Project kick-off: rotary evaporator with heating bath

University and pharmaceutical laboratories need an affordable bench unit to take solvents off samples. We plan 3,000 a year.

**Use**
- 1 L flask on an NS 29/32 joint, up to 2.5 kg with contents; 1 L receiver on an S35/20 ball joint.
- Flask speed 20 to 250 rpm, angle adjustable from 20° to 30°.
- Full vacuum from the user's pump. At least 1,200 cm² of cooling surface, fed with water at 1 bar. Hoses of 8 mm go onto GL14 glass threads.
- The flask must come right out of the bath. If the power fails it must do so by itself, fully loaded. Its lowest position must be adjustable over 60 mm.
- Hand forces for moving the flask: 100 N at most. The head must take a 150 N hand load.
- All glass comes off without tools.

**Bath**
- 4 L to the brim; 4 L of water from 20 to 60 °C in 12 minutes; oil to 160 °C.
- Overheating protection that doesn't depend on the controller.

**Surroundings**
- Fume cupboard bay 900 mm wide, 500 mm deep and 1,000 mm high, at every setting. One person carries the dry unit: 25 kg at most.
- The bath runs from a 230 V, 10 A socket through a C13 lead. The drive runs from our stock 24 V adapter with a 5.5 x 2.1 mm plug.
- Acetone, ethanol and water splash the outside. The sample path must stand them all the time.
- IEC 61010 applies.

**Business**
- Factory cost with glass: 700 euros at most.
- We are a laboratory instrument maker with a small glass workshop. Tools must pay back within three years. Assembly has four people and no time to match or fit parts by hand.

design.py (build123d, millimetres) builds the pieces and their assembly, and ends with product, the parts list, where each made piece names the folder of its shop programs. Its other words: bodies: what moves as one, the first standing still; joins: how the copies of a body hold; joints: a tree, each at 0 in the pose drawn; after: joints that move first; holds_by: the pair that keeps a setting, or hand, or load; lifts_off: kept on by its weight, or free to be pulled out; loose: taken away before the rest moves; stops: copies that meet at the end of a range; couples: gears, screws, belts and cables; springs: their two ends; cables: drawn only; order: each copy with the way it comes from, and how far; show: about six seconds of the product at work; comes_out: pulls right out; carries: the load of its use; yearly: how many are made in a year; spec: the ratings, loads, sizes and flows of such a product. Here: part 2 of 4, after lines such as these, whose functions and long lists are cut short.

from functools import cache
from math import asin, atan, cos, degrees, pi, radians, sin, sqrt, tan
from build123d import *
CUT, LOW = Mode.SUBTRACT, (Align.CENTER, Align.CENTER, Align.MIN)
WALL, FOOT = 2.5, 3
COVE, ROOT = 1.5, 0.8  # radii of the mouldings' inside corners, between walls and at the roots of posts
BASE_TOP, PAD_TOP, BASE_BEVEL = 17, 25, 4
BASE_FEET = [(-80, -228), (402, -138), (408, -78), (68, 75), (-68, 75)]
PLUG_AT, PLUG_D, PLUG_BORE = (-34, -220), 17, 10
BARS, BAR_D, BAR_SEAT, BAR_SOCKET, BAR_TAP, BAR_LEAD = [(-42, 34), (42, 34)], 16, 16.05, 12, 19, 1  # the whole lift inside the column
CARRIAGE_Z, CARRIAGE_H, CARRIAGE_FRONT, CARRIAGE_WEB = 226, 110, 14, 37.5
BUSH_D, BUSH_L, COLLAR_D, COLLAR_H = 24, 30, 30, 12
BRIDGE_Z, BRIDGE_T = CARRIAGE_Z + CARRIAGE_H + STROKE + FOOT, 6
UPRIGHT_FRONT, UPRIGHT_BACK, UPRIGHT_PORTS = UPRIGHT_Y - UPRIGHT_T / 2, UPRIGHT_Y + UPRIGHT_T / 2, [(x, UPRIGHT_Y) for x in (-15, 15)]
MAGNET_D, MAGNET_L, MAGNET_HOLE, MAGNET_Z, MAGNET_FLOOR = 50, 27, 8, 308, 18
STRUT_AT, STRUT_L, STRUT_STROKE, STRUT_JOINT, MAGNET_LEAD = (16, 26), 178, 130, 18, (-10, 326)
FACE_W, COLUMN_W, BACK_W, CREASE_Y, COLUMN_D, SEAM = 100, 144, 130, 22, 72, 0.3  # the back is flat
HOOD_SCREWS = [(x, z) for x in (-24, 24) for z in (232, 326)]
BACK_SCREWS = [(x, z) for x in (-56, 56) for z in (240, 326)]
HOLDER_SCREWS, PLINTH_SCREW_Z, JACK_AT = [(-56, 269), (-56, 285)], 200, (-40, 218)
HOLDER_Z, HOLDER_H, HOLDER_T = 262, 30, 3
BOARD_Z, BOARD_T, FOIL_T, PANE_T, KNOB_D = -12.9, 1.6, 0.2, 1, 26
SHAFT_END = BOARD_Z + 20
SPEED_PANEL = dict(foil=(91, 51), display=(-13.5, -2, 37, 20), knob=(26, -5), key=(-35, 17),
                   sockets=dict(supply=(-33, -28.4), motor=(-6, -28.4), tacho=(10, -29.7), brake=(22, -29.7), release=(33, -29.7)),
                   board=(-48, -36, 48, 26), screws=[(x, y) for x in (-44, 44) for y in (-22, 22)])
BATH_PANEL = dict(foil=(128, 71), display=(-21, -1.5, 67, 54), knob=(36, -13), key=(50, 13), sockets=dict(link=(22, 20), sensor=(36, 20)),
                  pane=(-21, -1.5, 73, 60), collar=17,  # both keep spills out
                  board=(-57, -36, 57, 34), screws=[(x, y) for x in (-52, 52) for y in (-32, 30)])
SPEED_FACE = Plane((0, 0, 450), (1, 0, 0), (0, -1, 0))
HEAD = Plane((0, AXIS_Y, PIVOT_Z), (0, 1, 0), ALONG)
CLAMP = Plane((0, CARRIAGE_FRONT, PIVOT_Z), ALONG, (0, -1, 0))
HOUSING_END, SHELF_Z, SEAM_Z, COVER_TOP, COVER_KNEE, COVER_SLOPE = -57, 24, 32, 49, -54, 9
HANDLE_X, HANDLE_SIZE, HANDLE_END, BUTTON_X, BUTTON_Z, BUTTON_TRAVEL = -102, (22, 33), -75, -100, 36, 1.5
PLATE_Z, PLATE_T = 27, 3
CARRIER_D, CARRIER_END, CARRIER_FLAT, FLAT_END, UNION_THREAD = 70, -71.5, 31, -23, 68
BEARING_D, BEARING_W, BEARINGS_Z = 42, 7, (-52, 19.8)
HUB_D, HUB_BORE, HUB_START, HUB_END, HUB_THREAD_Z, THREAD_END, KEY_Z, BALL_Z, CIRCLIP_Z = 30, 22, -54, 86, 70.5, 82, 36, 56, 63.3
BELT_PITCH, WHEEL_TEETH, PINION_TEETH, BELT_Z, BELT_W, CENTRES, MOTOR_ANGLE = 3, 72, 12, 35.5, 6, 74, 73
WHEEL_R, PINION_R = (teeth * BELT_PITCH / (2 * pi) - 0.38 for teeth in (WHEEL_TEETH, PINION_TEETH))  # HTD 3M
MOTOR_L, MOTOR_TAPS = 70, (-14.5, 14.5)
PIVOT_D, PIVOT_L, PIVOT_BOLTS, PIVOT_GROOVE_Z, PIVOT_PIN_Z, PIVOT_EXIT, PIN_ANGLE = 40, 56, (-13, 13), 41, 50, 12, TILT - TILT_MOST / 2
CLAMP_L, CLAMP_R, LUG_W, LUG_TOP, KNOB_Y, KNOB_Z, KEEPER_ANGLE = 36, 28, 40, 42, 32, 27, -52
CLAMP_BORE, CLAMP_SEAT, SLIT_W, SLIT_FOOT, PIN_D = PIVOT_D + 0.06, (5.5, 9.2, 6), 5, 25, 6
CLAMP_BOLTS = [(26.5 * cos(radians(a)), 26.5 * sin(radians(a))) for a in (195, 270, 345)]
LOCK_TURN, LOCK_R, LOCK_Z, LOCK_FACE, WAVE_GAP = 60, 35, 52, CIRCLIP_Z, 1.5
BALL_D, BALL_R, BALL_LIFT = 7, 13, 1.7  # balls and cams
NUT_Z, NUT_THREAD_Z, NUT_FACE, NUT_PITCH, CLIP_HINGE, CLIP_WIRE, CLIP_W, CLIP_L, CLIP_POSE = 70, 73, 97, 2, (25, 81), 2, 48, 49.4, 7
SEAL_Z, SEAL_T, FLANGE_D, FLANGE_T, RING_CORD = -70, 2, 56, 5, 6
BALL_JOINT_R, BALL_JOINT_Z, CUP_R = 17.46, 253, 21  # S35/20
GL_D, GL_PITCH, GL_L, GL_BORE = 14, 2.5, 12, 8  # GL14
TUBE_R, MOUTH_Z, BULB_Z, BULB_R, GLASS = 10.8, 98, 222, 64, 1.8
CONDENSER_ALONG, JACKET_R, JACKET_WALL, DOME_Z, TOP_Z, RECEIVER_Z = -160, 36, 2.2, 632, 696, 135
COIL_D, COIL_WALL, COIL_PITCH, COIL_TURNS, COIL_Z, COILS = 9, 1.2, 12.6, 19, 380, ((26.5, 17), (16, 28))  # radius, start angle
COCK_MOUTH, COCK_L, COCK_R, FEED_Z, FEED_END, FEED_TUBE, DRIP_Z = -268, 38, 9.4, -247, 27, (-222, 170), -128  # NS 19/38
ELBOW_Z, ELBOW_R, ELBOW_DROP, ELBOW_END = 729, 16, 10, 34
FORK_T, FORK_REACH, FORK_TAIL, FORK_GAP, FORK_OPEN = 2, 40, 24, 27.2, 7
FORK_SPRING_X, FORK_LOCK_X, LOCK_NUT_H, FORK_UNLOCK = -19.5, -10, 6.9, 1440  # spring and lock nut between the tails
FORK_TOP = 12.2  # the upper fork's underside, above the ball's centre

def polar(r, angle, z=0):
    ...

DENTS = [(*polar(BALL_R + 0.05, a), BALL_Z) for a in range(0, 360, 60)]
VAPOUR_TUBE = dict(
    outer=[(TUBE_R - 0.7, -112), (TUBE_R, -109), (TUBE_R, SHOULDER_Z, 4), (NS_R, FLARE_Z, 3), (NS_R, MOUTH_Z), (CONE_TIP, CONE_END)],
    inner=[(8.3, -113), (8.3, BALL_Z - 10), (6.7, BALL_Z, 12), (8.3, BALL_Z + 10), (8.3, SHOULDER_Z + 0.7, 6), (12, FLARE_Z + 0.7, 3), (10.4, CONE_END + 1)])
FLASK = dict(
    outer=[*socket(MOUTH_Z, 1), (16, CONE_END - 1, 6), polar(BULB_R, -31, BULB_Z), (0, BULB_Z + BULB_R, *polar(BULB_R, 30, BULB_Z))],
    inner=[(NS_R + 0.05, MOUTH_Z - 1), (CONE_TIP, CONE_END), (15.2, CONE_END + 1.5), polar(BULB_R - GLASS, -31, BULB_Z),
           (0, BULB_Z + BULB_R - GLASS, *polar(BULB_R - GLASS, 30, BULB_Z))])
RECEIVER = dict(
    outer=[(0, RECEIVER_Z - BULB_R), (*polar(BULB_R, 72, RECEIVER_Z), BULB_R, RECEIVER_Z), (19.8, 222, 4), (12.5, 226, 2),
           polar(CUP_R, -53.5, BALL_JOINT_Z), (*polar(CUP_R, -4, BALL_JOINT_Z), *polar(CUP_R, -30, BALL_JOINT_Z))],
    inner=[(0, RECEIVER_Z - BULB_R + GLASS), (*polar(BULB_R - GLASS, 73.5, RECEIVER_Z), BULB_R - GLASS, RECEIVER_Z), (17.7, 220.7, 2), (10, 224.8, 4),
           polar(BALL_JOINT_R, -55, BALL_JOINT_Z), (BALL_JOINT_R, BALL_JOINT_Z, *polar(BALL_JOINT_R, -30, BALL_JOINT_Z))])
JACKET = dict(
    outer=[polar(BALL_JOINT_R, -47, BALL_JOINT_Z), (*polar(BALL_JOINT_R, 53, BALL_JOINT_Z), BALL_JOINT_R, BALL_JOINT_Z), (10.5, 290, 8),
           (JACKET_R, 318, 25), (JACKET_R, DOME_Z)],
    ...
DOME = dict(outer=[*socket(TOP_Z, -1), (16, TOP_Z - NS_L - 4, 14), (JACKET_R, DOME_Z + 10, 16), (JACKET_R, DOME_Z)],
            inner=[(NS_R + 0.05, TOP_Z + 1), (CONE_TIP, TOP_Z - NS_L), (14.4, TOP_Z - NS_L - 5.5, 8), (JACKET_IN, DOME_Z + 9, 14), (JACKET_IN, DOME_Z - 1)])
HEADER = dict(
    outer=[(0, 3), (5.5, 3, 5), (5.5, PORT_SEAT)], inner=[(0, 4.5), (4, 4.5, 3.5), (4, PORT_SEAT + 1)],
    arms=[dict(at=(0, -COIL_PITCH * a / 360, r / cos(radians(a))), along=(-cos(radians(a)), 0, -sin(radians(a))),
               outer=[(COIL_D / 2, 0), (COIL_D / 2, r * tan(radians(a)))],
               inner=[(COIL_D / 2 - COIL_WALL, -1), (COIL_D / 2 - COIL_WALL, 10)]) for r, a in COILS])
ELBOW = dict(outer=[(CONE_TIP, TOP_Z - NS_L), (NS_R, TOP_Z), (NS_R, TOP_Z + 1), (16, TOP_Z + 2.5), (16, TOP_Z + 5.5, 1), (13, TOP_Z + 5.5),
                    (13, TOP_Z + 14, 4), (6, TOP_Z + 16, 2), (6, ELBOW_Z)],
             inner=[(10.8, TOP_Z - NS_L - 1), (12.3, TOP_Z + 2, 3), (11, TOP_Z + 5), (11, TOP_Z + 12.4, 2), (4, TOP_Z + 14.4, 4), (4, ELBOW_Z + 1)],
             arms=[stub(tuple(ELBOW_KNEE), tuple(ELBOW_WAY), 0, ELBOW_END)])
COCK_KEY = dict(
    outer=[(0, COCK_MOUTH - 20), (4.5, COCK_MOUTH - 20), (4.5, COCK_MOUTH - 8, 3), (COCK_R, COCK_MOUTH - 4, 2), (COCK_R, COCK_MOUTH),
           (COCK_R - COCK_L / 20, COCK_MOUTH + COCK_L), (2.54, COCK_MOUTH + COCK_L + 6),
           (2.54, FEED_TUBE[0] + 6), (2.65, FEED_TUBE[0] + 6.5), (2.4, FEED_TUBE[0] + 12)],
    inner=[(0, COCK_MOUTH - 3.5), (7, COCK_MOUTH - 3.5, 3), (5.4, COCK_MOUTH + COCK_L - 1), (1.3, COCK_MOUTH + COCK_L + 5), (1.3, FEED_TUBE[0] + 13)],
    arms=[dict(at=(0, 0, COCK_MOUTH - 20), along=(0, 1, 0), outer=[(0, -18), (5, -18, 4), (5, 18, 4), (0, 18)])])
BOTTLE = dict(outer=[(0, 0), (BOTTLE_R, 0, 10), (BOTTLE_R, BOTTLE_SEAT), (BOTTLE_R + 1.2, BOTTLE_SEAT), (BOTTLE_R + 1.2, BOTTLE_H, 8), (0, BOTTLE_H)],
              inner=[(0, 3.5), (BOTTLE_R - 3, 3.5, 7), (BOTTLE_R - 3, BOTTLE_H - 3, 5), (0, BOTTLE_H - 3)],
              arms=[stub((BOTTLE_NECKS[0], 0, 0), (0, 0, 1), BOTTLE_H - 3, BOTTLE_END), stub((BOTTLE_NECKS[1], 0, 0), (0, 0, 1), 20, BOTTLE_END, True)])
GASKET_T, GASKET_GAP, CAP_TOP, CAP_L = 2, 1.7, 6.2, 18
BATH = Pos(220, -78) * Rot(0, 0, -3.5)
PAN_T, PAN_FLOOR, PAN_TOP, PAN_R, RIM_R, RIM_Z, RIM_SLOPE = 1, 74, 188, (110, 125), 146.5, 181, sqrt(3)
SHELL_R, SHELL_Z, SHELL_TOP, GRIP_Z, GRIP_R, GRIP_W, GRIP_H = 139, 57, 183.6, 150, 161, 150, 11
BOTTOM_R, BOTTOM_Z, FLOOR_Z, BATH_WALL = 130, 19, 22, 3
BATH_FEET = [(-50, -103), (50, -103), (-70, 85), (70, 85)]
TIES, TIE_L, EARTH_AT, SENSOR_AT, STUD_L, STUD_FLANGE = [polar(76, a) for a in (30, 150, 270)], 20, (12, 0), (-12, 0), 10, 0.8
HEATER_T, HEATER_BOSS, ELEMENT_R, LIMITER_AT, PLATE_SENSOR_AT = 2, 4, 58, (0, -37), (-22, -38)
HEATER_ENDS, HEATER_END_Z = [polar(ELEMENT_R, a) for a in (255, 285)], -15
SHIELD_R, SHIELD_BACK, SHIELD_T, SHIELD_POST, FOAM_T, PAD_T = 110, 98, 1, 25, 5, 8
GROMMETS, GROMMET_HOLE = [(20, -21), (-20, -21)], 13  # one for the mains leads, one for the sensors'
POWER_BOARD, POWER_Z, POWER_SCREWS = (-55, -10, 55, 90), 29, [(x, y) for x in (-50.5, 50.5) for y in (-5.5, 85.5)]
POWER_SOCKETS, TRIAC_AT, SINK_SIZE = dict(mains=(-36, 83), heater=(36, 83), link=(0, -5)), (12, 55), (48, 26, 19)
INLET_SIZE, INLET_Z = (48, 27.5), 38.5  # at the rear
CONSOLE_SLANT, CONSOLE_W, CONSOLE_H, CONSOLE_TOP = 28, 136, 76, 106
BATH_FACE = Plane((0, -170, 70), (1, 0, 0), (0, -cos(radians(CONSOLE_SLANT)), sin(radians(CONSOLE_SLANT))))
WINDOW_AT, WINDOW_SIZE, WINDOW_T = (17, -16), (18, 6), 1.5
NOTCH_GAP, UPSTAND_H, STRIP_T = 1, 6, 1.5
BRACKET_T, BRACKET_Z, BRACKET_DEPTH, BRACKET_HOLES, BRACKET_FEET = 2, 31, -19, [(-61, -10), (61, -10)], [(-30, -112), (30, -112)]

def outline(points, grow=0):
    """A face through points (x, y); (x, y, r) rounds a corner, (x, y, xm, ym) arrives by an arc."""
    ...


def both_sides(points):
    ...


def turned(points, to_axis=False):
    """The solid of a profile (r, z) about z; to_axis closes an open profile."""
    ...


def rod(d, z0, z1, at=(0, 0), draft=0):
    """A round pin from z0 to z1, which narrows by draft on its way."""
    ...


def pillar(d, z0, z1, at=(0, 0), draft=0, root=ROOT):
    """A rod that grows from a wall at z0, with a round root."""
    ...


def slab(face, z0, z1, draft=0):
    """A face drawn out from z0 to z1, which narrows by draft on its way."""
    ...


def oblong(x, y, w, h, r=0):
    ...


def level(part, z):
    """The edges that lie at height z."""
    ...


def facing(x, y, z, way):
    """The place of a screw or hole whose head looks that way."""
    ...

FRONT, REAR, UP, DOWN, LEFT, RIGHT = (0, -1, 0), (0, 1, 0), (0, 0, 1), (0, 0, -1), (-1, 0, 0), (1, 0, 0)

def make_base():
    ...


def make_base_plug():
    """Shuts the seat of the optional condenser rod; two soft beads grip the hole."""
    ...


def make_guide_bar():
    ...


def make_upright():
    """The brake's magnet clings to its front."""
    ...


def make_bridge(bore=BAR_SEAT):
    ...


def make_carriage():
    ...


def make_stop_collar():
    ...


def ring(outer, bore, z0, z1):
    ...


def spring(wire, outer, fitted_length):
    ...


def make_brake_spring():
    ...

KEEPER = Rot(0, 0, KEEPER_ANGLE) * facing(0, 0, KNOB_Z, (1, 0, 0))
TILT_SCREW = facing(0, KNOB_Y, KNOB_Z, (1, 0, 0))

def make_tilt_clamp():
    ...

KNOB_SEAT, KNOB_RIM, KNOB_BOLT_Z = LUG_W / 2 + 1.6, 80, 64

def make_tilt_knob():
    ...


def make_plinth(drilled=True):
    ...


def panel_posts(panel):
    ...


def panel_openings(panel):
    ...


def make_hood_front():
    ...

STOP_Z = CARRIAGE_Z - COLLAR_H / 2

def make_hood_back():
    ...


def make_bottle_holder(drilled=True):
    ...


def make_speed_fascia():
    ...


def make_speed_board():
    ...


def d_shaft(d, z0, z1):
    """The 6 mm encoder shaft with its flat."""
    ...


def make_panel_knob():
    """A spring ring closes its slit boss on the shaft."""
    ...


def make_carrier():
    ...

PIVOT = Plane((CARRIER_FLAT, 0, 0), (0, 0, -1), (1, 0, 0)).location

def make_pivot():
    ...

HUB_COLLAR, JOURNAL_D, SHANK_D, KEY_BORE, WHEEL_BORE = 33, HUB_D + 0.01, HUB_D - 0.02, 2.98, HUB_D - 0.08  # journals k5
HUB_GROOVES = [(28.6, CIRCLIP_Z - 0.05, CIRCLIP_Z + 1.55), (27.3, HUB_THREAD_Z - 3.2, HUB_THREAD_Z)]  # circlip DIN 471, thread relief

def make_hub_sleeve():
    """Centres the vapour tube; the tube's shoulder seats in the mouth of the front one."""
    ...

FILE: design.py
def make_belt_wheel(bored=True):
    """Warmed to 70 C, it slides over the hub's thread and shrinks onto the shank; a pin drives it."""
    foot = BEARINGS_Z[1] + BEARING_W
    with BuildPart() as wheel:
        with BuildSketch(Plane.XY.offset(BELT_Z - 0.5)):
            Circle(WHEEL_R)
            with PolarLocations(WHEEL_R - 0.3, WHEEL_TEETH):
                Circle(0.95, mode=CUT)
        extrude(amount=BELT_W + 1)
        add(rod(2 * WHEEL_R + 4, BELT_Z - 0.5, BELT_Z - 1.7))
        add(rod(2 * WHEEL_R - 7.5, BELT_Z + BELT_W + 0.5, BELT_Z + 1.1, draft=2), mode=CUT)
        add([rod(38, BELT_Z, KEY_Z + 3.5, draft=1), rod(35.6, KEY_Z, LOCK_Z - WAVE_GAP, draft=1)])
        add([rod(38, BELT_Z - 1, PLATE_Z + 1.5, draft=1), rod(33.6, PLATE_Z + 1.5, foot)])
        fillet([*level(wheel, BELT_Z + 1.1), *(level(wheel, z).sort_by(SortBy.LENGTH)[0] for z in (BELT_Z - 1.7, PLATE_Z + 1.5))], COVE)
        fillet(level(wheel, KEY_Z + 3.5).sort_by(SortBy.LENGTH)[0], 1)
        add([rod(WHEEL_BORE - 0.3 * (not bored), foot, LOCK_Z, draft=0.55 * (not bored)), rod(WHEEL_BORE + 1, foot, foot + 2, draft=30),
             slab(oblong(15, 0, 5.2, 3.25), foot, KEY_Z + 2, 0.5)], mode=CUT)
    return wheel.part


def cam_pocket(wall=0):
    """A ball's way: freed at one end, pressed in by a ramp, kept in by a dwell, and stopped in a round seat."""
    blend = 2
    r = BALL_D / 2 + 0.1 - blend
    free, ramp, knee, dwell, end = (polar(BALL_R + r + lift, a) for a, lift in ((-LOCK_TURN, BALL_LIFT), (-38, 0.9), (-15, 0), (-7.5, 0), (0, 0)))
    back, bend, seat, front = (tuple(Vector(polar(BALL_R + lift, a)) + Vector(polar(r, a + b)))[:2]
                               for a, lift, turns in ((-LOCK_TURN, BALL_LIFT, (-90, -45)), (0, 0, (45, 90))) for b in turns)
    return outline([polar(8, -LOCK_TURN / 2), back, (*free, *bend), (*knee, *ramp), (*end, *dwell), (*front, *seat)], blend + wall)


def make_lock_ring():
    ceiling = LOCK_FACE - 3
    pocket = slab(cam_pocket(), LOCK_Z, ceiling, 0.7)
    with BuildSketch() as boss:
        Circle(18.4)
        with PolarLocations(0, 3):
            add(cam_pocket(2.8))
        offset(amount=5)
        offset(amount=-5)  # blends the cams' walls into the boss
    with BuildPart() as lock:
        add(turned([(LOCK_R - 2.8, ceiling, COVE), (LOCK_R - 2.5, LOCK_Z), (LOCK_R, LOCK_Z), (LOCK_R - 0.3, LOCK_FACE, 1)], True))
        add(slab(boss.face(), ceiling, LOCK_Z, 1))
        fillet(lock.faces().filter_by(Plane.XY).sort_by(Axis.Z)[-2].inner_wires()[0].edges(), COVE)
        with PolarLocations(0, 3):
            add(pocket.fillet(COVE, level(pocket, ceiling)), mode=CUT)
        add(rod(30.5, LOCK_Z, LOCK_FACE, draft=0.75), mode=CUT)
        with PolarLocations(0, 3, 100):
            add(slab(oblong(32.1, 0, 2.8, 15, 1.3), LOCK_FACE, LOCK_FACE + 6, 2))
    return lock.part


CLIP_HOLE = facing(0, *CLIP_HINGE, (1, 0, 0)) * rod(CLIP_WIRE - 0.04, -9, 60)  # tight, so that the clip stays where it is swung


def make_push_nut():
    """Its thread is short: it runs back to the circlip, and off the hub's before its crests reach the shoulder of the glass."""
    y, z = CLIP_HINGE
    with BuildPart() as nut:
        add(turned([(15.25, NUT_Z), (17.5, NUT_Z), (17.7, 82), (20, 82), (20.2, NUT_Z), (22.5, NUT_Z), (22.2, 85), (19.3, 85), (19, NUT_FACE),
                    (15.4, NUT_FACE), (15.2, THREAD_END), (HUB_D / 2, THREAD_END), (HUB_D / 2, NUT_THREAD_Z), (15.2, NUT_THREAD_Z)]))
        with PolarLocations(19.4, 12, 15):
            add(slab(oblong(0, 0, 4.4, 4.4), 85, NUT_FACE - 1, 2))
        with Locations((-6, 0), (6, 0)):
            add(slab(oblong(0, y, 4, 8.4, 1), NUT_Z, z + 6, 1))
        add(slab(oblong(0, y + 2.7, 12, 2.6), NUT_Z, z + 6, 1))
        add(CLIP_HOLE, mode=CUT)
    return nut.part


CLIP = Pos(0, *CLIP_HINGE) * Rot(-CLIP_POSE, 0, 0)
CLIP_END, CLIP_BEND = 2, 4


def make_flask_clip():
    with BuildPart() as clip:
        with BuildLine() as path:
            FilletPolyline(*both_sides([(CLIP_END, 0), (CLIP_W / 2, 0), (CLIP_W / 2, -CLIP_L)]), radius=CLIP_BEND)
        with BuildSketch(Plane.YZ.offset(CLIP_END)):
            Circle(CLIP_WIRE / 2)
        sweep(path=path.wire())
    return clip.part


SEAL_LIP, LIP_T, LIP_CORD, LIP_Z, LIP_BEAD, LIP_END = TUBE_R - 0.2, 0.6, 2.2, -6, -7.5, -8.5  # free sizes, from the condenser's flange
REBATE_R, REBATE_DEPTH = 26.1, 1.2
SEAL_INSIDE = [(SEAL_LIP + 3, 0), (SEAL_LIP, LIP_Z), (SEAL_LIP, LIP_END)]
SEAL_BACK = [(SEAL_LIP + LIP_T + 1, LIP_END), (SEAL_LIP + LIP_T + 1, LIP_BEAD), (SEAL_LIP + LIP_T, LIP_BEAD, 0.999), (SEAL_LIP + LIP_T, LIP_Z),
             (SEAL_LIP + LIP_T + 2.4, -SEAL_T, 1), (FLANGE_D / 2, -SEAL_T)]
SEAL_RIM = [(FLANGE_D / 2, -REBATE_DEPTH), (REBATE_R, -REBATE_DEPTH), (REBATE_R, 0)]


def make_vacuum_seal():
    """An O-ring in its rim meets the condenser's flange; behind a bead on the air's side, a garter spring closes its lip on the vapour tube."""
    with BuildPart() as seal:
        revolve(Plane.XZ * outline(SEAL_INSIDE + SEAL_BACK + SEAL_RIM))
    return seal.part


RING_Z = SEAL_Z - FLANGE_T - RING_CORD / 2
UNION_LIP, UNION_END = RING_Z - 2.6, HOUSING_END - 2.5


def make_union_nut():
    with BuildPart() as nut:
        add(turned([(UNION_THREAD / 2, UNION_END), (37.4, UNION_END), (37, UNION_LIP - 3.4, 1.5), (FLANGE_D / 2 + 0.7, UNION_LIP - 3.4),
                    (FLANGE_D / 2 + 0.5, UNION_LIP),
                    (UNION_THREAD / 2 - 0.2, UNION_LIP), (UNION_THREAD / 2, CARRIER_END - 1)]))
        with PolarLocations(0, 8, 10):
            add(slab(outline([polar(36, -14), polar(39.4, -13), (*polar(39.4, 13), 39.4, 0), polar(36, 14)]), UNION_END, UNION_LIP - 1.5, 1.5))
    return nut.part


# ---------------------------------------------------------------- glass and its fittings

def arm_place(arm):
    return Plane(arm["at"], z_dir=arm["along"]).location


def glassware(outer, inner, arms=()):
    with BuildPart() as glass:
        add(turned(outer, True))
        add([arm_place(arm) * turned(arm["outer"], True) for arm in arms])
        add(turned(inner, True), mode=CUT)
        add([arm_place(arm) * turned(arm["outer"], True) for arm in arms if arm.get("inside")])
        for arm in (arm for arm in arms if "inner" in arm):
            add(arm_place(arm) * turned(arm["inner"], True), mode=CUT)
    return glass.part


def make_vapour_tube():
    """The lock's balls sit in three of its dents, and both hold and turn it."""
    with BuildPart() as tube:
        add(glassware(**VAPOUR_TUBE))
        with Locations(*DENTS):
            Sphere(BALL_D / 2 + 0.1, mode=CUT)
    return tube.part


def make_flask():
    return glassware(**FLASK)


def make_receiver():
    return glassware(**RECEIVER)


def make_condenser_jacket():
    return glassware(**JACKET)


def make_condenser_dome():
    return glassware(**DOME)


def make_coil_header():
    return glassware(**HEADER)


def make_trap_bottle():
    return glassware(**BOTTLE)


def coil_path(r, start):
    turns = COIL_TURNS - start / 180
    return Rot(0, 0, 90 + start) * Edge.make_helix(COIL_PITCH, turns * COIL_PITCH, r, (0, 0, start / 360 * COIL_PITCH))


def coil(r, start):
    path = coil_path(r, start)
    with BuildPart() as part:
        with BuildSketch(Plane(path @ 0, z_dir=(*polar(1, 180 + start), 0))):
            Circle(COIL_D / 2)
            Circle(COIL_D / 2 - COIL_WALL, mode=CUT)
        sweep(path=Wire([path.trim(k / COIL_TURNS, (k + 1) / COIL_TURNS) for k in range(COIL_TURNS)]), is_frenet=True, clean=False)
    return part.part


def make_outer_coil():
    return coil(*COILS[0])


def make_inner_coil():
    return coil(*COILS[1])


def make_vacuum_elbow():
    with BuildPart() as elbow:
        add(glassware(ELBOW["outer"], ELBOW["inner"]))
        with BuildSketch(Plane.XY.offset(ELBOW_Z)):
            Circle(6)
            Circle(GL_BORE / 2, mode=CUT)
        revolve(axis=Axis((0, ELBOW_R, ELBOW_Z), (-1, 0, 0)), revolution_arc=90 + ELBOW_DROP)
        add(arm_place(ELBOW["arms"][0]) * glassware(ELBOW["arms"][0]["outer"], ELBOW["arms"][0]["inner"]))
    return elbow.part


COCK_HOLE = facing(0, 0, FEED_Z, FRONT)


def make_stopcock_key():
    with BuildPart() as key:
        add(glassware(**COCK_KEY))
        add(COCK_HOLE * rod(3, 0, 12), mode=CUT)
    return key.part


def make_feed_tube():
    return ring(6, 5, *FEED_TUBE)


DRIP_WASHER = 10, 5.8, 0, 1


def make_drip_washer():
    """Sheds what runs down the feed tube into the receiver"""
    return ring(*DRIP_WASHER)


CLIP_RINGS = ((TOP_Z + 5.5, 13.2, 12.4), (TOP_Z - 7.5, 17, 16.2))  # underside, inner radius, half the mouth


def clip_opening(r, mouth):
    with BuildSketch() as opening:
        Circle(r)
        add(outline([(0, mouth), (-9, mouth), (-19, 17.5), (-25, 17.5), (-25, -17.5), (-19, -17.5), (-9, -mouth), (0, -mouth)]))
    return opening.face()


def make_joint_clip():
    """Two open rings, which catch over the cone's bulge and under the socket's lip; flat faces"""
    with BuildPart() as clip:
        for z, r, mouth in CLIP_RINGS:
            with BuildSketch(Plane.XY.offset(z)):
                Circle(23.5)
                add(oblong(-12, 0, 24, 42, 1))
                add(clip_opening(r, mouth), mode=CUT)
            extrude(amount=3)
        add([slab(plan, CLIP_RINGS[1][0] + 3, CLIP_RINGS[0][0]) for plan in (oblong(21.4, 0, 2.8, 10), oblong(-21, 19, 3, 3), oblong(-21, -19, 3, 3))])
    return clip.part


def make_hose_cap():
    mouth = CAP_TOP - CAP_L
    with BuildPart() as cap:
        add(turned([(GL_D / 2, mouth), (9.6, mouth), (9.35, CAP_TOP, 0.8), (4.6, CAP_TOP), (4.5, CAP_TOP - WALL), (GL_D / 2, CAP_TOP - WALL)]))
        with PolarLocations(9.3, 16):
            add(rod(1.8, mouth, CAP_TOP - 1.5, draft=0.7))
    return cap.part


def make_hose_barb():
    """For hose of 7 to 8 mm bore; its flange and gasket pass the crests of GL14, 12.3."""
    crests = [p for z in (13, 18, 23, 28) for p in ((3.6, z), (4.3, z + 0.4), (4.3, z + 1))]
    with BuildPart() as barb:
        add(turned([(2.9, -2), (3.2, -1.6), (3.2, GASKET_GAP - 0.05), (6, GASKET_GAP + 0.05), (6, CAP_TOP - WALL), (4.2, CAP_TOP - WALL),
                    (4.2, 9), *crests, (3.3, 32)], True))
        add(rod(5, 32, -2, draft=0.6), mode=CUT)
    return barb.part


def make_hose_gasket():
    return ring(12.2, 6.2, 0, GASKET_T)


EAR_W, EAR_TOP, EAR_HOLE = 10, 5, 3.2


def fork_plan(half, seat, throat, outer, slot):
    flat = half - FORK_T
    with BuildSketch() as plan:
        add(outline([(-FORK_TAIL, flat, 3), (-FORK_TAIL, -flat, 3), (9, -flat, 2), (24, -outer, 6), (FORK_REACH + 17, -outer, 3), (FORK_REACH + 17, outer, 3),
                     (24, outer, 6), (9, flat, 2)]))
        with Locations((FORK_REACH, 0)):
            Circle(seat, mode=CUT)
            Rectangle(20, 2 * throat, align=(Align.MIN, Align.CENTER), mode=CUT)
        with Locations((FORK_SPRING_X, 0), (FORK_LOCK_X, 0)):
            Circle(1.5, mode=CUT)
        if slot:
            add(oblong(FORK_LOCK_X + 1, 0, 6.2, 3.8, 1.6), mode=CUT)
    return plan.face()


def fork(half, seat, throat, outer, slot):
    """One lever of the receiver clamp, its ears up; half: between its ears; slot: the lock's stud passes through it."""
    flat, low = half - FORK_T, -FORK_GAP / 2
    with BuildPart() as part:
        add(slab(fork_plan(half, seat, throat, outer, slot), low - FORK_T, low))
        with BuildSketch(Plane.YZ):
            add(outline([(flat, low - FORK_T), (half + FORK_T, low - FORK_T, 2 * FORK_T - 0.001), (half + FORK_T, EAR_TOP), (half, EAR_TOP),
                         (half, low, FORK_T - 0.001), (flat, low)]))
            mirror(about=Plane.YZ)
        extrude(amount=EAR_W / 2, both=True)
        add(facing(0, 0, 0, REAR) * rod(EAR_HOLE, -half - FORK_T, half + FORK_T), mode=CUT)
    return part.part


BALL_SEAT, CUP_SEAT = sqrt(BALL_JOINT_R ** 2 - FORK_TOP ** 2), sqrt(CUP_R ** 2 - (FORK_GAP - FORK_TOP) ** 2)
UPPER_FORK, LOWER_FORK = (11, BALL_SEAT, BALL_SEAT, 20, False), (13.25, CUP_SEAT, 13.2, 22, True)  # the lower throat passes the cup only when open
RIVET_GRIP = 2 * (LOWER_FORK[0] + FORK_T)


def make_upper_fork():
    return fork(*UPPER_FORK)


def make_lower_fork():
    return fork(*LOWER_FORK)


FORK_SPRING = dict(wire=1, outer=6, fitted_length=FORK_GAP)


def make_fork_spring():
    return spring(**FORK_SPRING)


# ---------------------------------------------------------------- bath

def pan_skin(t):
    """The pan's face at t below its upper one."""
    return [(0, PAN_FLOOR + PAN_T - t), (PAN_R[0] + 0.88 * t, PAN_FLOOR + PAN_T - t, 15 + t), (PAN_R[1] + 0.88 * t, PAN_TOP - t, 6 - t),
            (RIM_R - (PAN_TOP - RIM_Z + t) / RIM_SLOPE, PAN_TOP - t, 5 - t), (RIM_R, RIM_Z - 2 * t)]


def make_pan():
    with BuildPart() as pan:
        revolve(Plane.XZ * outline(pan_skin(0) + pan_skin(PAN_T)[::-1]))
    return pan.part


def make_pan_gasket():
    return ring(2 * SHELL_R, 2 * SHELL_R - 14, 0, FOAM_T)


def shield_plan():
    with BuildSketch() as plan:
        Circle(SHIELD_R)
        add(oblong(0, SHIELD_BACK + SHIELD_R, 2 * SHIELD_R, 2 * SHIELD_R), mode=CUT)
        fillet(plan.vertices().group_by(Axis.Y)[-1], 5)
    return plan.face()


def make_heat_shield():
    """Carries the insulation and roofs the power board's bay; the cooling air rises round its edge."""
    with BuildPart() as shield:
        with BuildSketch():
            add(shield_plan())
            for places, d in ((TIES, 4.6), ([LIMITER_AT], 6), (GROMMETS, GROMMET_HOLE)):
                with Locations(*places):
                    Circle(d / 2, mode=CUT)
        extrude(amount=SHIELD_T)
    return shield.part


def make_insulation():
    """Its window clears limiter, terminals and leads, ahead of the power board."""
    with BuildPart() as pad:
        with BuildSketch():
            add(shield_plan())
            add(oblong(0, -36, 62, 50, 8), mode=CUT)
            with Locations(*TIES):
                Circle(4, mode=CUT)
        extrude(amount=PAD_T)
    return pad.part


def grip_plan(inset):
    x = sqrt(GRIP_R ** 2 - GRIP_W ** 2 / 4)
    with BuildSketch() as plan:
        Circle(GRIP_R - inset)
        Rectangle(2 * GRIP_R, GRIP_W - 2 * inset, mode=Mode.INTERSECT)
        fillet([v for v in plan.vertices() if abs(v.Y) > 1 and abs(v.X) < x + 5], 20 - inset)
    return plan.face()


SHELL_OUTSIDE = [(SHELL_R - 1.6, SHELL_Z, 2), (SHELL_R, GRIP_Z), (SHELL_R - 0.4, SHELL_TOP)]
SHELL_INSIDE = [(BOTTOM_R - 1.2, SHELL_Z), (BOTTOM_R - 1.1, SHELL_Z + BATH_WALL), (SHELL_R - 4.6, SHELL_Z + BATH_WALL, COVE), (SHELL_R - 2.9, SHELL_TOP)]


def console_notch(grow):
    return Plane.XZ * slab(outline(both_sides([(CONSOLE_W / 2 + 3.4 + grow, SHELL_Z - 1),
                                               (CONSOLE_W / 2 + 1.4 + grow, CONSOLE_TOP + NOTCH_GAP + grow, 2)])), 100, 150)


def make_bath_shell():
    with BuildPart() as shell:
        add([slab(grip_plan(0), GRIP_Z, GRIP_Z - GRIP_H, 3), slab(grip_plan(0), GRIP_Z, GRIP_Z + BATH_WALL, 30)])
        add(slab(grip_plan(BATH_WALL), GRIP_Z - GRIP_H, GRIP_Z, 3), mode=CUT)
        add(turned(SHELL_OUTSIDE, True))
        fillet(shell.edges(Select.NEW).group_by(Axis.Z)[-1], COVE)
        fillet([e for face in shell.faces().filter_by(Plane.XY).filter_by_position(Axis.Z, GRIP_Z - 1, GRIP_Z + 1) for e in face.edges()], COVE)
        add([turned(SHELL_INSIDE, True), console_notch(0)], mode=CUT)
        for start in (33, 108):  # the cooling air leaves under the pan's rim, at the rear
            with PolarLocations(SHELL_R - 2, 14, start, 42):
                add(slab(oblong(0, 0, 10, 3.6), SHELL_TOP, SHELL_TOP - 22, 1), mode=CUT)
        add(console_notch(2.5).cut(turned([(SHELL_R - 2.6, SHELL_Z - 1), (SHELL_R - 1, GRIP_Z)], True)), mode=CUT)
    return shell.part


def bottom_body(inset):
    with BuildPart() as body:
        for part in (rod(2 * (BOTTOM_R - inset), SHELL_Z, BOTTOM_Z + inset, draft=1.2),
                     slab(oblong(0, BOTTOM_R - 20, 70 - 2 * inset, 42 - 2 * inset, 5 - inset / 2), SHELL_Z, BOTTOM_Z + inset, 1.2)):
            add(part.fillet(COVE, level(part, FLOOR_Z)) if inset else part)
        if not inset:
            fillet([e for e in body.edges(Select.NEW) if BOTTOM_Z + 1 < e.center().Z < SHELL_Z - 1], COVE)
    return body.part


INLET = Plane((0, BOTTOM_R, INLET_Z), (1, 0, 0), REAR).location
INLET_CUTS = [INLET * slab(oblong(0, 0, *INLET_SIZE), -4, 2), INLET * slab(oblong(0, 0, *(size + 5 for size in INLET_SIZE)), 0, 2)]
SHIELD_Z = PAN_FLOOR - STUD_FLANGE - TIE_L - SHIELD_T
TIE_Z = SHIELD_Z - SHIELD_POST
BOTTOM_FRONT = slab(oblong(0, -137, CONSOLE_W - 7, 64), SHELL_Z + BATH_WALL, FLOOR_Z, 3)
BOTTOM_PILOTS = [*(rod(2.4, POWER_Z, BOTTOM_Z + 1.5, at) for at in POWER_SCREWS), *(rod(2.9, BRACKET_Z, BOTTOM_Z + 1, at) for at in BRACKET_FEET),
                 rod(5, SHIELD_Z - 2, BOTTOM_Z, LIMITER_AT, 0.6)]
FOOT_WELLS = [Pos(*at) * turned([(5.3, FLOOR_Z), (4.4, FOOT + BATH_WALL, COVE)], True) for at in BATH_FEET]
TIE_WELLS = [Pos(*at) * turned([(5, BOTTOM_Z), (4.7, TIE_Z - BATH_WALL, 0.6)], True) for at in TIES]


def make_bath_bottom():
    with BuildPart() as bottom:
        add([bottom_body(0), rod(2 * BOTTOM_R - 3, SHELL_Z, SHELL_Z + BATH_WALL)])
        add([bottom_body(BATH_WALL), rod(2 * (BOTTOM_R - BATH_WALL), SHELL_Z, SHELL_Z + BATH_WALL),
             slab(oblong(0, BOTTOM_R, 70, 20), SHELL_Z, SHELL_Z + BATH_WALL)], mode=CUT)
        add(BOTTOM_FRONT, mode=CUT)
        add(slab(oblong(0, -134, CONSOLE_W - 12, 56, 2), FLOOR_Z, BOTTOM_Z, 2))
        add([*(pillar(16, BOTTOM_Z, FOOT, at, 3, COVE) for at in BATH_FEET), *(pillar(15, FLOOR_Z, TIE_Z, at, 3, COVE) for at in TIES)])
        add([*(pillar(7.4, FLOOR_Z, POWER_Z, at, 1) for at in POWER_SCREWS), *(pillar(8, FLOOR_Z, BRACKET_Z, at, 1) for at in BRACKET_FEET)])
        add(pillar(9.6, FLOOR_Z, SHIELD_Z - 2, LIMITER_AT, 1))  # leads a pen to the limiter's button
        add(FOOT_WELLS + TIE_WELLS, mode=CUT)
        add([*(rod(4.8, TIE_Z, BOTTOM_Z, at) for at in TIES), *BOTTOM_PILOTS], mode=CUT)
        with Locations((0, 64)), GridLocations(7, 35, 13, 2):  # air comes in under the power board, behind the base's arm
            add(slab(oblong(0, 0, 2.4, 30, 1), BOTTOM_Z, FLOOR_Z), mode=CUT)
        add(INLET_CUTS, mode=CUT)
    return bottom.part


def console_body(inset):
    top, foot = (BATH_FACE.from_local_coords((0, way * CONSOLE_H / 2)) for way in (1, -1))
    side = [(top.Y, top.Z, 5), (foot.Y, foot.Z, 6), (-158, BOTTOM_Z - 8), (-90, BOTTOM_Z - 8), (-90, CONSOLE_TOP), (-138, CONSOLE_TOP, 20)]
    with BuildPart() as body:
        add(Plane.YZ * slab(outline(side, -inset), -80, 80))
        add(BATH_FACE * slab(oblong(0, 0, CONSOLE_W + 4.2 - 2 * inset, 300), -120, 0.5, 1), mode=Mode.INTERSECT)
        fillet([e for e in body.edges() if abs(e.center().X) > 50 and e.center().Y < -100 and e.center().Z > BOTTOM_Z - 2], COVE if inset else 3.2)
    return body.part


CONSOLE_TRIM = [rod(2 * BOTTOM_R + 0.8, 0, 120), slab(oblong(0, -130, 200, 150), 0, BOTTOM_Z)]
WINDOW = BATH_FACE.location * Plane((CONSOLE_W / 2 - 1, *WINDOW_AT), (0, 1, 0), (1, 0, 0)).location
WINDOW_CUTS = [WINDOW * slab(oblong(0, 0, *(size + 0.2 for size in WINDOW_SIZE), 2), 0, 3),
               WINDOW * slab(oblong(0, 0, *(size - 3 for size in WINDOW_SIZE), 1), -2, 0)]

def console_upstand():
    with BuildPart() as upstand:
        add(pillar(2 * (BOTTOM_R + 0.4 + WALL), CONSOLE_TOP, CONSOLE_TOP + UPSTAND_H, root=WALL / 2))
        add(CONSOLE_TRIM[0], mode=CUT)
        add(Plane.XZ * slab(oblong(0, CONSOLE_TOP, CONSOLE_W - 2, 40), 100, 140, 1.5), mode=Mode.INTERSECT)
    return upstand.part


def make_console():
    with BuildPart() as console:
        add(console_body(0))
        add([console_body(WALL), *CONSOLE_TRIM], mode=CUT)
        add([BATH_FACE * panel_posts(BATH_PANEL), *(BATH_FACE * pillar(7, -WALL, BRACKET_DEPTH, at, 0.7) for at in BRACKET_HOLES)])
        add([*(BATH_FACE * rod(2.9, BRACKET_DEPTH, -WALL - 1, at, 0.6) for at in BRACKET_HOLES), *WINDOW_CUTS], mode=CUT)
        add([BATH_FACE * cut for cut in panel_openings(BATH_PANEL)], mode=CUT)
        x, y, w, h = BATH_PANEL["pane"]
        add(BATH_FACE * slab(oblong(x, y, w + 0.4, h + 0.4, 2), 0, -FOIL_T - PANE_T), mode=CUT)
        add([BATH_FACE * rod(BATH_PANEL["collar"], -FOIL_T, 4, BATH_PANEL["knob"], 2), console_upstand()])
        add(BATH_FACE * rod(BATH_PANEL["collar"] - 4, 4, -FOIL_T, BATH_PANEL["knob"], 2), mode=CUT)
    return console.part


def make_console_strip():
    with BuildPart() as strip:
        add(ring(2 * SHELL_R - 2, 2 * SHELL_R - 9.5, 0, STRIP_T))
        add(slab(oblong(0, -SHELL_R, CONSOLE_W - 4, 100), 0, STRIP_T), mode=Mode.INTERSECT)
    return strip.part


def make_display_pane():
    with BuildPart() as pane:
        add(slab(oblong(*BATH_PANEL["pane"], 2), 0, PANE_T))
    return pane.part


def make_side_window():
    with BuildPart() as window:
        with BuildSketch():
            RectangleRounded(*WINDOW_SIZE, 2)
        extrude(amount=WINDOW_T)
    return window.part


def bracket_line(t):
    """The bracket's face at t inside its outer one: foot's end, corner and leaf's end."""
    end = BATH_FACE.from_local_coords((0, BRACKET_LEAF[1] + BRACKET_LEAF[3] / 2, BRACKET_DEPTH - t))
    return [(-104, BRACKET_Z + t), (end.Y - (end.Z - BRACKET_Z - t) * tan(radians(CONSOLE_SLANT)), BRACKET_Z + t, 2 * BRACKET_T - t), (end.Y, end.Z)]


BRACKET_W, BRACKET_LEAF, BRACKET_BORES = 80, (0, -10, 130, 14), (4.2, 4)


def make_console_bracket():
    with BuildPart() as bracket:
        add(Plane.YZ * slab(outline(bracket_line(0) + bracket_line(BRACKET_T)[::-1]), -BRACKET_W / 2, BRACKET_W / 2))
        add(BATH_FACE * slab(oblong(*BRACKET_LEAF, 2), BRACKET_DEPTH, BRACKET_DEPTH - BRACKET_T))
        add([rod(BRACKET_BORES[0], BRACKET_Z, BRACKET_Z + BRACKET_T, at) for at in BRACKET_FEET], mode=CUT)
        add([BATH_FACE * rod(BRACKET_BORES[1], BRACKET_DEPTH, BRACKET_DEPTH - BRACKET_T, at) for at in BRACKET_HOLES], mode=CUT)
    return bracket.part


# ---------------------------------------------------------------- bought parts

def hexagon(flats, z0, z1):
    return slab(outline([polar(flats / sqrt(3), 60 * k) for k in range(6)]), z0, z1)


def joined(*solids, less=()):
    with BuildPart() as part:
        add(solids)
        if less:
            add(less, mode=CUT)
    return part.part


@cache
def make_cap_screw(d, length):
    """ISO 4762"""
    return joined(rod(d, 0, -length), rod({5: 8.5, 6: 10}[d], 0, d), less=[hexagon(d - 1, d / 2, d)])


@cache
def make_pan_screw(d, length):
    """ISO 7045, or a screw for plastics"""
    across, high = {2.9: (5.5, 2.4), 3: (5.6, 2.4), 3.5: (6.6, 2.9), 4: (8, 3.1)}[d]
    return joined(rod(d, 0, -length), turned([(across / 2, 0), (across / 2, high / 2), (across / 3, high)], True),
                  less=[slab(oblong(0, 0, *size), high / 2, high) for size in ((d * 0.8, 0.7), (0.7, d * 0.8))])


@cache
def make_sunk_screw(d, length):
    """ISO 10642"""
    return joined(turned([(1.12 * d, 0), (d / 2, -0.62 * d), (d / 2, -length)], True), less=[hexagon(0.65 * d, 0, -0.4 * d)])


def make_set_screw(d, length):
    """ISO 4026"""
    return joined(turned([(d / 2, 0), (d / 2, 0.12 * d - length), (0.38 * d, -length)], True), less=[hexagon(d / 2, 0, -0.6 * d)])


def make_bolt():
    """ISO 4017 M8x80"""
    return joined(rod(8, 0, -80), hexagon(13, 0, 5.3))


def make_nut(d, flats, high):
    return joined(hexagon(flats, 0, high), less=[rod(d, 0, high)])


def make_lock_nut():
    """DIN 466 M3"""
    return joined(ring(6, 3, 0, LOCK_NUT_H), ring(12, 3, LOCK_NUT_H - 3, LOCK_NUT_H))


SPACER_TAP = 10


def make_standoff(length):
    return joined(hexagon(7, 0, length), less=[rod(4, 0, SPACER_TAP), rod(4, length, length - SPACER_TAP)])


def make_shield_post():
    return joined(hexagon(7, 0, SHIELD_POST), rod(4, SHIELD_POST, SHIELD_POST + 8), less=[rod(4, 0, SPACER_TAP)])


def make_star_knob():
    """DIN 6336, with an M6x40 stud"""
    return joined(rod(6, 0, 40), rod(14, 40, 50), rod(32, 50, 60), less=[rod(9, 50, 60, polar(17.5, k * 360 / 7)) for k in range(7)])


def make_foot(d):
    return rod(d, 0, -FOOT, draft=degrees(atan(0.08 * d / FOOT)))


def display_header(panel):
    x, y, _, h = panel["display"]
    return x, y + h / 2 - 3


def make_display(panel):
    x, y, w, h = panel["display"]
    feet = [rod(3, BOARD_Z, BOARD_Z + 4, (x + way * (w / 2 - 2.5), y - h / 2 + 2.5)) for way in (-1, 1)]
    top = -FOIL_T - (PANE_T + 0.5 if "pane" in panel else 0)
    return joined(slab(oblong(x, y, w, h), BOARD_Z + 4, top), slab(oblong(*display_header(panel), 10, 2.5), BOARD_Z, BOARD_Z + 4), *feet)


PINION_SCREW = facing(0, 0, 9.5, (1, 0, 0))


def make_belt():
    with BuildPart() as belt:
        for grow, mode in ((1.2, Mode.ADD), (0, CUT)):
            lean = degrees(asin((WHEEL_R - PINION_R) / CENTRES))
            big, small = WHEEL_R + grow, PINION_R + grow
            loop = [polar(big, lean), (*polar(big, 180 - lean), 0, -big), polar(small, 180 - lean, CENTRES),
                    (*polar(small, lean, CENTRES), 0, CENTRES + small)]
            add(Rot(0, 0, MOTOR_ANGLE - 90) * slab(outline(loop), BELT_Z, BELT_Z + BELT_W), mode=mode)
    return belt.part


def make_garter_spring(r, cord):
    with BuildPart() as part:
        with BuildSketch(Plane.XZ), Locations((r + cord / 2, 0)):
            Circle(cord / 2)
            Circle(0.38 * cord, mode=CUT)
        revolve(revolution_arc=357)
    return part.part


def make_heater():
    """A sheathed element on a plate that is brazed to the pan all over; the plate is copper, which the furnace joins to stainless"""
    with BuildPart() as heater:
        add(ring(190, 50, 0, -HEATER_T))
        with Locations((0, 0, -HEATER_T - 3)):
            Torus(ELEMENT_R, 4)
        add([*(rod(5, -HEATER_T - 3, HEATER_END_Z, at) for at in HEATER_ENDS), *(rod(10, 0, -HEATER_BOSS, at) for at in (LIMITER_AT, PLATE_SENSOR_AT))])
        add([*(rod(14, 0, -HEATER_T, at) for at in TIES), *(rod(4, 0, -HEATER_BOSS, at) for at in (LIMITER_AT, PLATE_SENSOR_AT))], mode=CUT)
    return heater.part


def make_limiter():
    return joined(rod(4, 0, 3), rod(16, 0, -12), rod(4, -12, -16))


def make_plate_sensor():
    return joined(rod(4, 0, 3), hexagon(7, 0, -4), rod(4, -4, -8))


def make_stud():
    """ISO 13918 PT"""
    return joined(rod(4, 0, -STUD_L), rod(5.5, 0, -STUD_FLANGE))


def make_grommet():
    return joined(rod(GROMMET_HOLE, 0, SHIELD_T), rod(17, 0, -2), rod(17, SHIELD_T, SHIELD_T + 2), less=[rod(9.5, -2, SHIELD_T + 2)])


def make_triac():
    """TO-220, upright, its tab toward the sink"""
    return joined(slab(oblong(0, -0.85, 10, 4.5), 3.5, 12.5), slab(oblong(0, 0.75, 10, 1.3), 12.5, 19), slab(oblong(0, -1.5, 6, 0.5), 0, 3.5))


def make_triac_sink():
    """Its clip holds the triac; fins upright"""
    w, d, h = SINK_SIZE
    fins = [slab(oblong(5 * k - 22.5, d / 2, 1.5, d), 0, h) for k in range(10)]
    clip = Plane.YZ * slab(outline([(0, 19), (0, 19.5), (-5, 19.5), (-5, 7), (-4.5, 7), (-4.5, 19)]), TRIAC_AT[0] - 4, TRIAC_AT[0] + 4)
    return joined(slab(oblong(0, 1.5, w, 3), 0, h), *fins, clip, slab(oblong(TRIAC_AT[0], 1, 8, 2), 19, 19.5))


def make_lug(*more):
    return joined(rod(8, 0, -1), slab(oblong(0, -10, 4, 16), 0, -1), *more, less=[rod(4.3, 0, -1)])


def make_jack():
    return joined(rod(10, 0, 2), rod(8, 0, -8), rod(6.5, -8, -13), less=[rod(5.6, 2, -8)])


def strut_joint(z, way):
    return [rod(d, z + way * z0, z + way * z1) for d, z0, z1 in ((6, -8, 8), (10, 0, 4), (13, 7, STRUT_JOINT))]


def make_gas_spring_rod():
    return joined(rod(6, PAD_TOP, CARRIAGE_Z - STRUT_L + STRUT_STROKE), *strut_joint(PAD_TOP, 1))


def make_gas_spring():
    mouth, end = CARRIAGE_Z - STRUT_L, CARRIAGE_Z - STRUT_JOINT
    return joined(rod(19, mouth, end), *strut_joint(CARRIAGE_Z, -1), less=[rod(6.05, mouth, end - 10)])


def make_magnet():
    return joined(rod(MAGNET_D, 0, -MAGNET_L), less=[rod(4.2, -MAGNET_L, MAGNET_HOLE - MAGNET_L)])


def make_motor():
    return joined(rod(42, 0, -MOTOR_L), rod(17, 0, 2), less=[rod(5.05, 2, -20), *(rod(3, 0, -7, (x, 0)) for x in MOTOR_TAPS)])


def make_pinion():
    return joined(rod(2 * PINION_R, -0.5, BELT_W + 0.5), rod(14, -0.5, -1.5), rod(14, BELT_W + 0.5, 12.5), less=[rod(5, -2, 13), PINION_SCREW * rod(3, 0, 8)])


def make_release_switch():
    return joined(rod(9.5, 0, -14), rod(7, 0, 6), less=[rod(4.05, 6, 0), rod(6, 0, -1 - BUTTON_TRAVEL)])


def make_encoder():
    return joined(slab(oblong(0, 0, 12, 12), BOARD_Z, BOARD_Z + 6.5), rod(7, BOARD_Z, -1), less=[rod(6.05, BOARD_Z + 2, 0), rod(8, BOARD_Z + 2, BOARD_Z + 4)])


def make_encoder_shaft():
    return joined(rod(6, BOARD_Z + 2.5, 0), d_shaft(6, 0, SHAFT_END), rod(7.9, BOARD_Z + 2.5, BOARD_Z + 4))


def make_knob_ring():
    return joined(ring(10.1, 9.3, 1.5, 5.5), less=[slab(oblong(0, -5, 1.5, 3), 0, 6)])


def make_key_switch():
    return joined(slab(oblong(0, 0, 6, 6), BOARD_Z, BOARD_Z + 3.5), rod(3.2, BOARD_Z, BOARD_Z + 12.5))


def make_circlip():
    """DIN 471"""
    return joined(ring(35, HUB_GROOVES[0][0], 0, 1.5), less=[slab(oblong(0, -16, 4, 8), 0, 1.5)])


def make_wave_washer():
    """Three waves, 0.2 higher than its gap"""
    rims = [Edge.make_spline([(*polar(r, a), (WAVE_GAP - 0.3) * (1 + sin(radians(3 * a))) / 2) for a in range(0, 360, 15)], periodic=True)
            for r in (15.25, 20)]
    return Solid.extrude(Face.make_surface_from_curves(*rims), (0, 0, 0.5))


def make_rivet(length):
    return turned([(0, 1.8), (2.6, 0, 1.6, 1.3), (1.5, 0), (1.5, -length), (2.6, -length), (0, -length - 1.8, 1.6, -length - 1.3)])


def make_inlet():
    """IEC 60320 C14, snap-in, with switch and fuses"""
    w, h = INLET_SIZE
    return joined(slab(oblong(0, 0, w + 4, h + 4, 2), 0, 2), slab(oblong(0, 0, w - 0.4, h - 0.4), 0, -26), slab(oblong(15, 0, 10, 18, 1), 2, 5),
                  slab(oblong(0, 0, w + 1, 8), -2.8, -6), less=[slab(oblong(-10, 0, 24, 16, 2), 2, -14)])


if __name__ == "__main__":
    head, clamp, speed, console = HEAD.location, CLAMP.location, SPEED_FACE.location, BATH * BATH_FACE.location
    panels = ((speed, SPEED_PANEL), (console, BATH_PANEL))
    left, right = Rot(180, 0, 0), Location()
    m4, board_screw, shell_screw, foot = make_pan_screw(4, 10), make_pan_screw(2.9, 9.5), make_pan_screw(3.5, 13), make_foot(10)
    bar, collar, header, knob = make_guide_bar(), make_stop_collar(), make_coil_header(), make_panel_knob()
    cap, barb, gasket, sleeve, grommet = make_hose_cap(), make_hose_barb(), make_hose_gasket(), make_hub_sleeve(), make_grommet()
    base_foot, bush, ball = make_foot(20), ring(BUSH_D, BAR_D + 0.04, 0, BUSH_L), Solid.make_sphere(BALL_D / 2)
    tie, post, stud, washer, nut = make_standoff(TIE_L), make_shield_post(), make_stud(), ring(9, 4.3, 0, 0.5), make_nut(4, 7, 3.2)
    outer_ring, inner_ring, fork_stud = ring(BEARING_D, 33.7, 0, BEARING_W), ring(33.6, HUB_D, 0, BEARING_W), rod(3, 0, 12)
    encoder, encoder_shaft, knob_ring, key = make_encoder(), make_encoder_shaft(), make_knob_ring(), make_key_switch()
    bracket_screws = [*(console * Pos(*at, BRACKET_DEPTH - BRACKET_T) * left for at in BRACKET_HOLES),
                      *(BATH * Pos(*at, BRACKET_Z + BRACKET_T) for at in BRACKET_FEET)]
    assembly = Compound(children=[
        Location() * make_base(),  # Base-1
        *[Pos(*at, FOOT) * base_foot for at in BASE_FEET],  # Base foot
        Pos(*PLUG_AT, BASE_TOP) * make_base_plug(),  # Base plug-1
        *[Pos(*at) * bar for at in BARS],  # Guide bar
        *[facing(*at, FOOT + 0.29, DOWN) * make_sunk_screw(8, 25) for at in BARS],  # Bar screw
        Location() * make_upright(),  # Upright-1
        *[facing(*at, FOOT + 0.28, DOWN) * make_sunk_screw(6, 35) for at in UPRIGHT_PORTS],  # Upright screw
        Pos(0, 0, BRIDGE_Z) * make_bridge(),  # Bridge-1
        *[Pos(*at, BRIDGE_Z + BRIDGE_T) * make_cap_screw(6, 20) for at in UPRIGHT_PORTS],  # Bridge screw
        *[Pos(x, 28, BRIDGE_Z) * foot for x in (-22, 22)],  # Buffer
        Location() * make_plinth(),  # Plinth-1
        facing(JACK_AT[0], COLUMN_D, JACK_AT[1], REAR) * make_jack(),  # Supply jack-1
        facing(JACK_AT[0], COLUMN_D - WALL, JACK_AT[1], FRONT) * make_nut(8, 13, 4),  # Jack nut-1
        *[Pos(*BARS[1], CARRIAGE_Z - k * COLLAR_H) * collar for k in (1, 2)],  # Stop collar
        facing(BARS[1][0], BARS[1][1] + BAR_D / 2 + 8, STOP_Z - COLLAR_H, REAR) * make_set_screw(6, 8),  # Collar screw-1
        facing(BARS[1][0], BARS[1][1] + BAR_D / 2, STOP_Z, REAR) * make_star_knob(),  # Stop screw-1
        Pos(*STRUT_AT) * make_gas_spring_rod(),  # Gas spring rod-1
        Pos(*STRUT_AT) * make_gas_spring(),  # Gas spring-1
        Location() * make_carriage(),  # Carriage-1
        *[Pos(*at, z) * bush for at in BARS for z in (CARRIAGE_Z, CARRIAGE_Z + CARRIAGE_H - BUSH_L)],  # Linear bush
        facing(0, UPRIGHT_FRONT, MAGNET_Z, REAR) * make_magnet(),  # Brake magnet-1
        facing(0, MAGNET_FLOOR, MAGNET_Z, REAR) * make_brake_spring(),  # Brake spring-1
        clamp * make_tilt_clamp(),  # Tilt clamp-1
        *[clamp * Pos(*at, CLAMP_L - CLAMP_SEAT[2]) * make_cap_screw(5, 40) for at in CLAMP_BOLTS],  # Clamp screw
        clamp * KEEPER * Pos(0, 0, PIVOT_D / 2 + 8.5) * make_set_screw(5, 10),  # Keeper screw-1
        clamp * TILT_SCREW * Pos(0, 0, LUG_W / 2) * ring(16, 8.4, 0, 1.6),  # Tilt washer-1
        clamp * TILT_SCREW * make_tilt_knob(),  # Tilt knob-1
        clamp * TILT_SCREW * Pos(0, 0, KNOB_BOLT_Z) * make_bolt(),  # Tilt bolt-1
        Location() * make_hood_front(),  # Hood front-1
        Location() * make_hood_back(),  # Hood back-1
        Pos(0, 0, HOLDER_Z) * make_bottle_holder(),  # Bottle holder-1
        *[facing(x, UPRIGHT_BACK + WALL + 0.09, PLINTH_SCREW_Z, REAR) * m4 for x, _ in UPRIGHT_PORTS],  # Plinth screw
        *[facing(x, CARRIAGE_FRONT - WALL, z, FRONT) * m4 for x, z in HOOD_SCREWS],  # Hood screw
        *[facing(x, COLUMN_D, z, REAR) * m4 for x, z in BACK_SCREWS],  # Back screw
        *[facing(x, COLUMN_D + HOLDER_T - 0.1, z, REAR) * make_pan_screw(4, 12) for x, z in HOLDER_SCREWS],  # Holder screw
        speed * Pos(0, 0, -FOIL_T) * make_speed_fascia(),  # Speed fascia-1
        speed * Pos(0, 0, BOARD_Z - BOARD_T) * make_speed_board(),  # Speed board-1
        speed * make_display(SPEED_PANEL),  # Speed display-1
        *[face * Pos(*panel["knob"]) * encoder for face, panel in panels],  # Encoder
        *[face * Pos(*panel["knob"]) * encoder_shaft for face, panel in panels],  # Encoder shaft
        *[face * Pos(*panel["knob"]) * knob for face, panel in panels],  # Panel knob
        *[face * Pos(*panel["knob"]) * knob_ring for face, panel in panels],  # Knob ring
        *[face * Pos(*panel["key"]) * key for face, panel in panels],  # Key switch
        *[face * Pos(*at, BOARD_Z - BOARD_T) * left * board_screw for face, panel in panels for at in panel["screws"]],  # Board screw
        head * make_carrier(),  # Carrier-1
        head * PIVOT * make_pivot(),  # Pivot-1
